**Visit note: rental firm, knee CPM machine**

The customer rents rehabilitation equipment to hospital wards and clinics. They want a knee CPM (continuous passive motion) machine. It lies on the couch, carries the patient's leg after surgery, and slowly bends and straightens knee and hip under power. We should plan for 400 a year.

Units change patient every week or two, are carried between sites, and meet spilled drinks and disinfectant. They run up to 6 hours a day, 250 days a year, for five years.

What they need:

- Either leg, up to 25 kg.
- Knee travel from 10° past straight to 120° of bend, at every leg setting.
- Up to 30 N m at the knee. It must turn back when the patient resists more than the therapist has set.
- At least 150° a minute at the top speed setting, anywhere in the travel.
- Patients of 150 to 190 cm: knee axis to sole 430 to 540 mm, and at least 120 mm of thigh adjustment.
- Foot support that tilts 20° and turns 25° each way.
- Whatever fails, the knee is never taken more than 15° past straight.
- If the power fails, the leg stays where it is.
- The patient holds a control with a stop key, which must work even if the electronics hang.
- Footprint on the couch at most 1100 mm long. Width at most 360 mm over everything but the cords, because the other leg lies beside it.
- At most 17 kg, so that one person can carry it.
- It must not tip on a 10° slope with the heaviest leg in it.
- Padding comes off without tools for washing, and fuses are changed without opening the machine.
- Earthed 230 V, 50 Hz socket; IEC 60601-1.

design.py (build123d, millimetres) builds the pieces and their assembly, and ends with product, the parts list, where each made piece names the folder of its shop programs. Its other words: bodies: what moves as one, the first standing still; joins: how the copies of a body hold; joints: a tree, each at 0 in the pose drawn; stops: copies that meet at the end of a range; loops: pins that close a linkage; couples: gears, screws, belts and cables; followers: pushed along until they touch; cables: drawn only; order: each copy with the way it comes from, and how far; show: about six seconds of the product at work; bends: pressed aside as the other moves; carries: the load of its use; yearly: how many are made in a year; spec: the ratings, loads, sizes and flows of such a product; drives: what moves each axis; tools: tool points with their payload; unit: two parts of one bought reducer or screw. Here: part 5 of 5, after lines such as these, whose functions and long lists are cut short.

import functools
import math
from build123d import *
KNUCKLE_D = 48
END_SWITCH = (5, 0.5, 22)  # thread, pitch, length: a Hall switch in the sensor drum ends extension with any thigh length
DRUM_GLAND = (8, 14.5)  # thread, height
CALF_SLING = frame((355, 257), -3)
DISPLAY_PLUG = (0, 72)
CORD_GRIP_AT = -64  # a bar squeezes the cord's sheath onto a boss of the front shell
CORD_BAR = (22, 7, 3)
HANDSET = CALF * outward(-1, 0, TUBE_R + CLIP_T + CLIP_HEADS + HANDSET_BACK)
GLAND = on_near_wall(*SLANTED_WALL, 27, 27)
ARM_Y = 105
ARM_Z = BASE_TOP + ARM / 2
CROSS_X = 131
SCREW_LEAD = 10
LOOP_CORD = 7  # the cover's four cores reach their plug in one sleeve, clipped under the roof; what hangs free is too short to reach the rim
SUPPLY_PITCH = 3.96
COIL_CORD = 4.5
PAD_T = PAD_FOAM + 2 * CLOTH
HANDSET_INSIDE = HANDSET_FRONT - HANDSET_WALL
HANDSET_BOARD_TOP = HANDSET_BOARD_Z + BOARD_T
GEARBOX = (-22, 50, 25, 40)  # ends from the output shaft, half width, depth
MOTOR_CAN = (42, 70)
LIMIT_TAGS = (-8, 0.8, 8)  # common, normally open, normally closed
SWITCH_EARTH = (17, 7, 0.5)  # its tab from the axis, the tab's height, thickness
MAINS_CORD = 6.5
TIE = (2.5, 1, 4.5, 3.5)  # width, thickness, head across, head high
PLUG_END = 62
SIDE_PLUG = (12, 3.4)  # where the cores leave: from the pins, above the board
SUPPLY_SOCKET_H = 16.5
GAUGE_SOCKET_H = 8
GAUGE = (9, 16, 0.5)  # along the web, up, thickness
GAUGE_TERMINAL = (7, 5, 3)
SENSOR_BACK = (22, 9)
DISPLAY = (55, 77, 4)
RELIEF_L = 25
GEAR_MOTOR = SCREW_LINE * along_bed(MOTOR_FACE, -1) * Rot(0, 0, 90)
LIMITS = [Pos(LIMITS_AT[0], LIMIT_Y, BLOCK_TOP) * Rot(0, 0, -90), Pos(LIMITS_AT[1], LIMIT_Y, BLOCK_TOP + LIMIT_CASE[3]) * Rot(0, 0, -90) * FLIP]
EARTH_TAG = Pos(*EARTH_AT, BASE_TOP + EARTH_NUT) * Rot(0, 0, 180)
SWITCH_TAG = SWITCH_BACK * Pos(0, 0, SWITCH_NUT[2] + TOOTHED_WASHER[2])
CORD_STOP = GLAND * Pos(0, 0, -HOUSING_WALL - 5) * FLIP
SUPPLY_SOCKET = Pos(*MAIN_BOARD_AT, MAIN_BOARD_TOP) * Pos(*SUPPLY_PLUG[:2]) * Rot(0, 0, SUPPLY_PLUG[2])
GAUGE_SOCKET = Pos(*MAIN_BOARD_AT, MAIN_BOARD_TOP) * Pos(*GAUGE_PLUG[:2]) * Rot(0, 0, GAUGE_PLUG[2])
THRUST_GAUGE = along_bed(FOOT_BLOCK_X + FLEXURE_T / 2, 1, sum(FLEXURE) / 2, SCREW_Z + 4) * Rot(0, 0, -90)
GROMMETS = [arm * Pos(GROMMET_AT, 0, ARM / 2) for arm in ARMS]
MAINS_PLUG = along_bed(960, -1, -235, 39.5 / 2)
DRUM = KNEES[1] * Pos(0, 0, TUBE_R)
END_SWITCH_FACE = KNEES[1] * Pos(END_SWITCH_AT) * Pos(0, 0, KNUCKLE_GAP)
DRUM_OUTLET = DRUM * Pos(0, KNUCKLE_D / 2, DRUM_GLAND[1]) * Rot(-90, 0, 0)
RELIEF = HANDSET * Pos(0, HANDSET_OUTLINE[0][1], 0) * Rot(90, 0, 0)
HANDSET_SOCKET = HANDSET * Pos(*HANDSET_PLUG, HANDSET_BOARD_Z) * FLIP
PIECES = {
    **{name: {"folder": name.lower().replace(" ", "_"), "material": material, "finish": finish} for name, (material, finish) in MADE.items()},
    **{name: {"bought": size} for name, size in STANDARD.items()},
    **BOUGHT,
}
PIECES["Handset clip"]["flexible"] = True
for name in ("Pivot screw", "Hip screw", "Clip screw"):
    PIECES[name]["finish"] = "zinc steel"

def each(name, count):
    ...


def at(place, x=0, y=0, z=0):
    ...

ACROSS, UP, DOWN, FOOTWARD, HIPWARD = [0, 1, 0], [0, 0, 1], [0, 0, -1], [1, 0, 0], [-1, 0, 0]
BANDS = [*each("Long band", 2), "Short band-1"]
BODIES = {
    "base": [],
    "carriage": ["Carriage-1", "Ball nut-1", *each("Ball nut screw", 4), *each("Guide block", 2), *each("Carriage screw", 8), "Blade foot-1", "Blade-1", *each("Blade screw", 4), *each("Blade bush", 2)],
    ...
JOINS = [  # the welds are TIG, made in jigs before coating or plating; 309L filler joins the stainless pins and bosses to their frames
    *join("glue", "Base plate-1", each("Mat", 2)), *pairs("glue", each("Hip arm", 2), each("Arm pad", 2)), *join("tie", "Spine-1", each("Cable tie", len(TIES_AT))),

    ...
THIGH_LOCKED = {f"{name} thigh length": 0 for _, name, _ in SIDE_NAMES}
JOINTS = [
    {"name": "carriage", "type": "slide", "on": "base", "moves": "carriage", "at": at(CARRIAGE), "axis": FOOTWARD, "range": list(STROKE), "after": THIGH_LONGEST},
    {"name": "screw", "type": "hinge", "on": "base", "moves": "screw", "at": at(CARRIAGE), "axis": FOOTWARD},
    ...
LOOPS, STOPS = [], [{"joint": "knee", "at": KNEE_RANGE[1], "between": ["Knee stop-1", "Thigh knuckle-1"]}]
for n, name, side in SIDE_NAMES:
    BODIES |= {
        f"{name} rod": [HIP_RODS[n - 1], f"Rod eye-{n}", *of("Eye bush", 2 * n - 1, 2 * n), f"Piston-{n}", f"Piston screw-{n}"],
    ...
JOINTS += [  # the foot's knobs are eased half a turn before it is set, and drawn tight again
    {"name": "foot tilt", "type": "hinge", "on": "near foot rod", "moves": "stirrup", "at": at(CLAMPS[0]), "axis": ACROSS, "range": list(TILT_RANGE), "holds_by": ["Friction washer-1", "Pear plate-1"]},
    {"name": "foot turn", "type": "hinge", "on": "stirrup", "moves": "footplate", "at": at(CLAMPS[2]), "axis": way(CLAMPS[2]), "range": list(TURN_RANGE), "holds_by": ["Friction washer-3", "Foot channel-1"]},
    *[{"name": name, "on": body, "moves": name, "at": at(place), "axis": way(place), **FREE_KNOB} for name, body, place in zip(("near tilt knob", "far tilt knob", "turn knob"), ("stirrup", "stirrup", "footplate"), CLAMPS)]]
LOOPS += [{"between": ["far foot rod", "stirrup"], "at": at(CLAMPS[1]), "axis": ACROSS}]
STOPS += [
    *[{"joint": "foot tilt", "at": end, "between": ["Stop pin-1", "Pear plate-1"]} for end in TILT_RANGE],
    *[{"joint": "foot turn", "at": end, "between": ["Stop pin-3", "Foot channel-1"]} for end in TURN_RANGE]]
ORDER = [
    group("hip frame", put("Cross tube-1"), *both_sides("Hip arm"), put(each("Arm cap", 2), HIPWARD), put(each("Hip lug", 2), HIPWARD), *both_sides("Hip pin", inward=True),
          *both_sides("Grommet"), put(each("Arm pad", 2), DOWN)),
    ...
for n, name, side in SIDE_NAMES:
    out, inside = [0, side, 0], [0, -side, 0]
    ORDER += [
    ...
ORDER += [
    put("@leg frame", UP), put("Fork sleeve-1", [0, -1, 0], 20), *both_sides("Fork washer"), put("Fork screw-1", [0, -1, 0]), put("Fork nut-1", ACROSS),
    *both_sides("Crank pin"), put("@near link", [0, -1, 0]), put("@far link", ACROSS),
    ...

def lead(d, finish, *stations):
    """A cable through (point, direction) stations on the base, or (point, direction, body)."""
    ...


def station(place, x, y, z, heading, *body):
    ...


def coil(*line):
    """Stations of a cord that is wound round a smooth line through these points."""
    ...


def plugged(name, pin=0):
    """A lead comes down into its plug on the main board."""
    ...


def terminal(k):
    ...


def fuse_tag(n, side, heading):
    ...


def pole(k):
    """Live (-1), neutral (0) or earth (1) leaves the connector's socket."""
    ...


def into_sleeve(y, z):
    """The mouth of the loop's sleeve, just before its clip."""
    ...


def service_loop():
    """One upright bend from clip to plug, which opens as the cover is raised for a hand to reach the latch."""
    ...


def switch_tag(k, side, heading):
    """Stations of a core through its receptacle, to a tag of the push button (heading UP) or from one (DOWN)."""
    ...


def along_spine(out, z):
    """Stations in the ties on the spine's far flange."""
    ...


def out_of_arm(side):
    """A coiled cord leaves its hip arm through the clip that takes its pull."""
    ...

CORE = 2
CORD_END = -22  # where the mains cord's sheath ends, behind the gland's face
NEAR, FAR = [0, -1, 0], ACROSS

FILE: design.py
# Rails. Mains, 230 V 0.4 A: plug, gland, a ceramic T 2 A H fuse and a pole of the push button in each core, all in the cover; then the sleeved loop, the connector, and the medical power supply.
# Earth: the cord's core and that of the push button's steel body meet in the connector, whose earth pole goes to its own stud in the base plate.
# 24 V 2.7 A: power supply to the main board, by a plug that fits no other socket, and through a MOSFET and a relay in series to the H bridge, which drives the motor (2 A, limited to 2.1 A) by the five-core motor cable with the tachometer's cores.
# 5 V 0.5 A: regulator on the main board, for its controller, the tachometer, the thrust gauge (four-core lead), the knee's sensor and end switch (four-core coiled cord) and the handset (six-core coiled cord).
# Stop: the stop key's break contact drops the self-holding relay; its make contact, reported by the serial link, or a silent link turns the MOSFET off. Either cuts the motor's 24 V.
# The controller reads both contacts and the volts behind MOSFET and relay. It tries each before a session, which begins with a press of the stop key, and refuses to run if one has failed.
# Start: the relay closes with the MOSFET off, which then charges the bridge's capacitor with 0.4 A.
# Limits: each lever switch (two cores, normally closed) breaks its direction. Without the controller, the knee's end switch breaks extension at -10.5 degrees, and so does a broken core,
# or a window comparator when the sensor reads under 0.61 V (-11 degrees) or over 4.7 V. The bridge then brakes the motor.
# Heat, about 12 W in use, leaves by the aluminium base plate and with the air that enters under the housing's rim and leaves round the hip arms.
CABLES = [
    lead(MAINS_CORD, "white", station(MAINS_PLUG, 0, 0, PLUG_END, UP), ((790, -215, 5), HIPWARD), ((708, -178, 6), (-1, 0.1, 0.1)), ((625, -160, 22), (-1, 0.2, 0.1)), station(GLAND, 0, 0, 21, DOWN),
         station(CORD_STOP, 0, 0, TIE[0] / 2, UP), station(GLAND, 0, 0, CORD_END, DOWN)),
    lead(CORE, "brown", station(GLAND, -1.5, 1, CORD_END, DOWN), ((660, -75, 31), FOOTWARD), ((718, -88, 31), (1, -0.5, 0)), fuse_tag(0, -1, UP)),
    lead(CORE, "blue", station(GLAND, -1.5, -1, CORD_END, DOWN), ((660, -74, 27), FOOTWARD), ((740, -90, 29), (1, -0.4, 0)), fuse_tag(1, -1, UP)),
    lead(CORE, "brown", fuse_tag(0, 1, DOWN), ((733, -99, 24), HIPWARD), ((700, -90, 24), HIPWARD), *switch_tag(1, -1, UP)),
    lead(CORE, "blue", fuse_tag(1, 1, DOWN), ((755, -98, 36), HIPWARD), ((700, -94, 34), HIPWARD), *switch_tag(1, 1, UP)),
    lead(CORE, "brown", *switch_tag(0, -1, DOWN), ((692, -86, 40), UP), into_sleeve(1.1, -1.1)),
    lead(CORE, "blue", *switch_tag(0, 1, DOWN), ((689, -89, 44), UP), into_sleeve(-1.1, -1.1)),
    lead(CORE, "green", station(GLAND, 1.2, 0, CORD_END, DOWN), ((662, -80, 42), (1, -0.2, 0.9)), into_sleeve(1.1, 1.1)),
    lead(CORE, "green", station(SWITCH_TAG, 0, *SWITCH_EARTH[:2], UP), ((663, -100, 13), (-0.3, 1, 0.4)), ((660, -91, 32), UP), ((676, -90, 57), (1, 0, 0.5)), into_sleeve(-1.1, 1.1)),
    lead(LOOP_CORD, "black", into_sleeve(0, 0), *service_loop()),
    lead(CORE, "brown", pole(-1), ((693, -102.5, 11), NEAR), ((700, -109.5, 11), FOOTWARD), terminal(1)),
    lead(CORE, "blue", pole(0), ((688, -101, 11), NEAR), ((700, -113, 11), FOOTWARD), terminal(0)),
    lead(CORE, "green", pole(1), ((681, -103, 10), NEAR), station(EARTH_TAG, 17, 0, 1.65, HIPWARD)),
    *[lead(CORE, colour, terminal(2 + k), ((923 - 3 * k, -84, 12), FAR), *[((923 - 3 * k, y, 11), FAR) for y in (-35, 58)], ((870, 79 - 3 * k, 38), (-1, 0, 0.4)),
           station(SUPPLY_SOCKET, SUPPLY_PITCH * (k - 0.5) + 10, 0, SUPPLY_SOCKET_H + 13 - 3 * k, HIPWARD), station(SUPPLY_SOCKET, SUPPLY_PITCH * (k - 0.5), 0, SUPPLY_SOCKET_H, DOWN)) for k, colour in enumerate(("red", "black"))],
    lead(4.5, "grey", station(GEAR_MOTOR, GEARBOX[1] + MOTOR_CAN[1] - 8, 0, MOTOR_CAN[0] / 2 - GEARBOX[3] / 2, UP), ((860, 112, 50), HIPWARD), plugged("motor")),
    lead(CORE, "grey", station(THRUST_GAUGE, 0, GAUGE[1] / 2, GAUGE_TERMINAL[2] / 2, FAR), ((890, 50, 64), FAR), ((860, 78, 62), HIPWARD), ((800, 77, 54), (-1, 0, -0.3)), station(GAUGE_SOCKET, 0, 0, GAUGE_SOCKET_H, DOWN)),
    *[lead(1.4, "yellow", station(LIMITS[1], tag, -9.3, 3.2, NEAR), ((908 + 2 * k, 46, 57), FAR), ((850, 68 + 2 * k, 50), HIPWARD), plugged("foot limit", 0.5 - k)) for k, tag in enumerate(LIMIT_TAGS[::2])],
    *[lead(1.4, "yellow", station(LIMITS[0], tag, -9.3, 3.2, NEAR), ((130 + 2 * k, 44, 50), FAR), ((170, 66, 34 + 2 * k), (1, 0, -0.3)), *along_spine(1.2, 20.6 + 1.5 * k), ((735, 84 + 2 * k, 38), FOOTWARD), plugged("hip limit", k - 0.5)) for k, tag in enumerate(LIMIT_TAGS[::2])],
    lead(COIL_CORD, "white", station(HANDSET_SOCKET, 0, *SIDE_PLUG, ACROSS, "calf"), *[station(HANDSET, 0, CORD_GRIP_AT + y, 0, NEAR, "calf") for y in (CORD_BAR[1], 0)],
         station(RELIEF, 0, 0, -4.5, UP, "calf"), station(RELIEF, 0, 0, RELIEF_L, UP, "calf"), ((97, -153, 241), (-0.12, 0, -1)), ((98, -160, 196), (0.25, -0.1, -1)),
         *coil((116, -165, 176), (133, -173, 146), (150, -183, 112), (160, -197, 76), (159, -213, 45), (150, -226, 22), (137, -230, 11), (126, -208, 11), (114, -165, 15), (100, -136, 15)),
         station(GROMMETS[0], 0, 0, 2, DOWN), station(GROMMETS[0], 0, 0, -2, DOWN), ((108, -ARM_Y + 4.5, ARM_Z), FOOTWARD), *out_of_arm(-1),
         ((181, -90, 12), (0, 1, 0.4)), ((166, -74, 24), (-1, 0.3, 0.6)), ((CROSS_X, -35, 36), FAR), ((CROSS_X, 40, 36), FAR), ((165, 65, 28), (1, 0, -0.3)), *along_spine(2.35, 17.4), ((722, 119, 42), FOOTWARD), plugged("handset")),
    lead(0.3, "brown", station(HANDSET, 0, DISPLAY_PLUG[1] + 14, HANDSET_INSIDE - DISPLAY[2], (0, -1, -0.3), "calf"), station(HANDSET, *DISPLAY_PLUG, HANDSET_BOARD_TOP + 0.2, (0, -1, -0.2), "calf")),  # the display's flat tail
    *[lead(0.8, colour, station(END_SWITCH_FACE, 0, k, END_SWITCH[2], UP, "calf"), station(DRUM, -7, 14 + k, DRUM_GLAND[1] + 0.5, FOOTWARD, "calf"), station(DRUM, k, SENSOR_BACK[0] / 2, DRUM_GLAND[1], NEAR, "calf"))
      for k, colour in zip((-0.9, 0, 0.9), ("brown", "black", "blue"))],  # the end switch's leads join the cord at the sensor
    lead(COIL_CORD, "light grey", station(DRUM_OUTLET, 0, 0, (SENSOR_BACK[0] - KNUCKLE_D) / 2, UP, "calf"), station(DRUM_OUTLET, 0, 0, 14, UP, "calf"), ((139, 150, 290), DOWN),
         *coil((142, 153, 215), (141, 153, 185), (138, 156, 144), (134, 162, 96), (130, 167, 56), (120, 166, 25), (96, 146, 14)),
         station(GROMMETS[1], 0, 0, 2, DOWN), station(GROMMETS[1], 0, 0, -2, DOWN), ((108, ARM_Y - 4.5, ARM_Z), FOOTWARD), *out_of_arm(1),
         ((205, 78, 11), (1, -1, 0)), *along_spine(2.35, 12.85), ((722, 100, 42), FOOTWARD), plugged("knee")),
]

product = {
    "name": "Knee CPM rehabilitation machine",
    "yearly": 400,
    "pieces": PIECES,
    "bodies": BODIES,
    "joins": JOINS,
    "joints": JOINTS,
    "loops": LOOPS,
    "stops": STOPS,
    "couples": [{"follows": "screw", "drive": "carriage", "ratio": -360 / SCREW_LEAD, "between": ["Ball screw-1", "Ball nut-1"], "unit": True}],
    "bends": [[lip, "Blade-1"] for lip in each("Track lip", 2)],
    "followers": [{"joint": name, "between": [f"Limit lever-{n}", "Blade foot-1"], "toward": -1} for n, name in enumerate(("hip limit lever", "foot limit lever"), 1)],
    # 1 N m on a 10 mm lead at 90 % gives 565 N, and 150 rpm 25 mm/s: 3.1 degrees a second at full flexion. A 25 kg leg asks 275 N at most.
    # The gauge on the foot block reads the screw's thrust behind the worm, push or pull, to about 5 N (0.7 mV a volt at 600 N). The controller turns back when it differs either way from the leg's weight
    # by the set knee torque over the linkage's lever: 30 N m is 65 N at 120 degrees, 82 N at 90 and 279 N at 0. It allows 420 N at most, the bridge's current limit 600 N, and the worm holds the leg without power
    "drives": [{"joint": "carriage", "by": ["Gearbox-1", "Gearbox shaft-1"], "rated": 560, "peak": 600, "speed": 25}],
    "tools": [{"on": "Calf sleeve-1", "at": at(CALF_SLING, z=PAD_T), "payload_kg": 25}],
    "carries": [{"on": BANDS[1:], "newtons": 150}, {"on": BANDS[:1], "newtons": 100}],
    "cables": CABLES,
    "order": ORDER,
    "show": [
        {"move": {"carriage": -300, **THIGH_LOCKED}, "seconds": 2},
        {"move": {"carriage": 180, **THIGH_LOCKED}, "seconds": 3},
        {"move": {"carriage": 0, **THIGH_LOCKED}, "seconds": 1.5},
        {"move": {"foot tilt": -15, "foot turn": 20}, "seconds": 0.8},
        {"move": {"foot tilt": 0, "foot turn": 0}, "seconds": 0.8}],
    "spec": {"grams": 14000, "volts": 230, "watts": 50, "work": [{"drive": "carriage", "by": "motor", "out": "knee", "travel": 130, "newtons": 30000, "rated": 560}]},
}
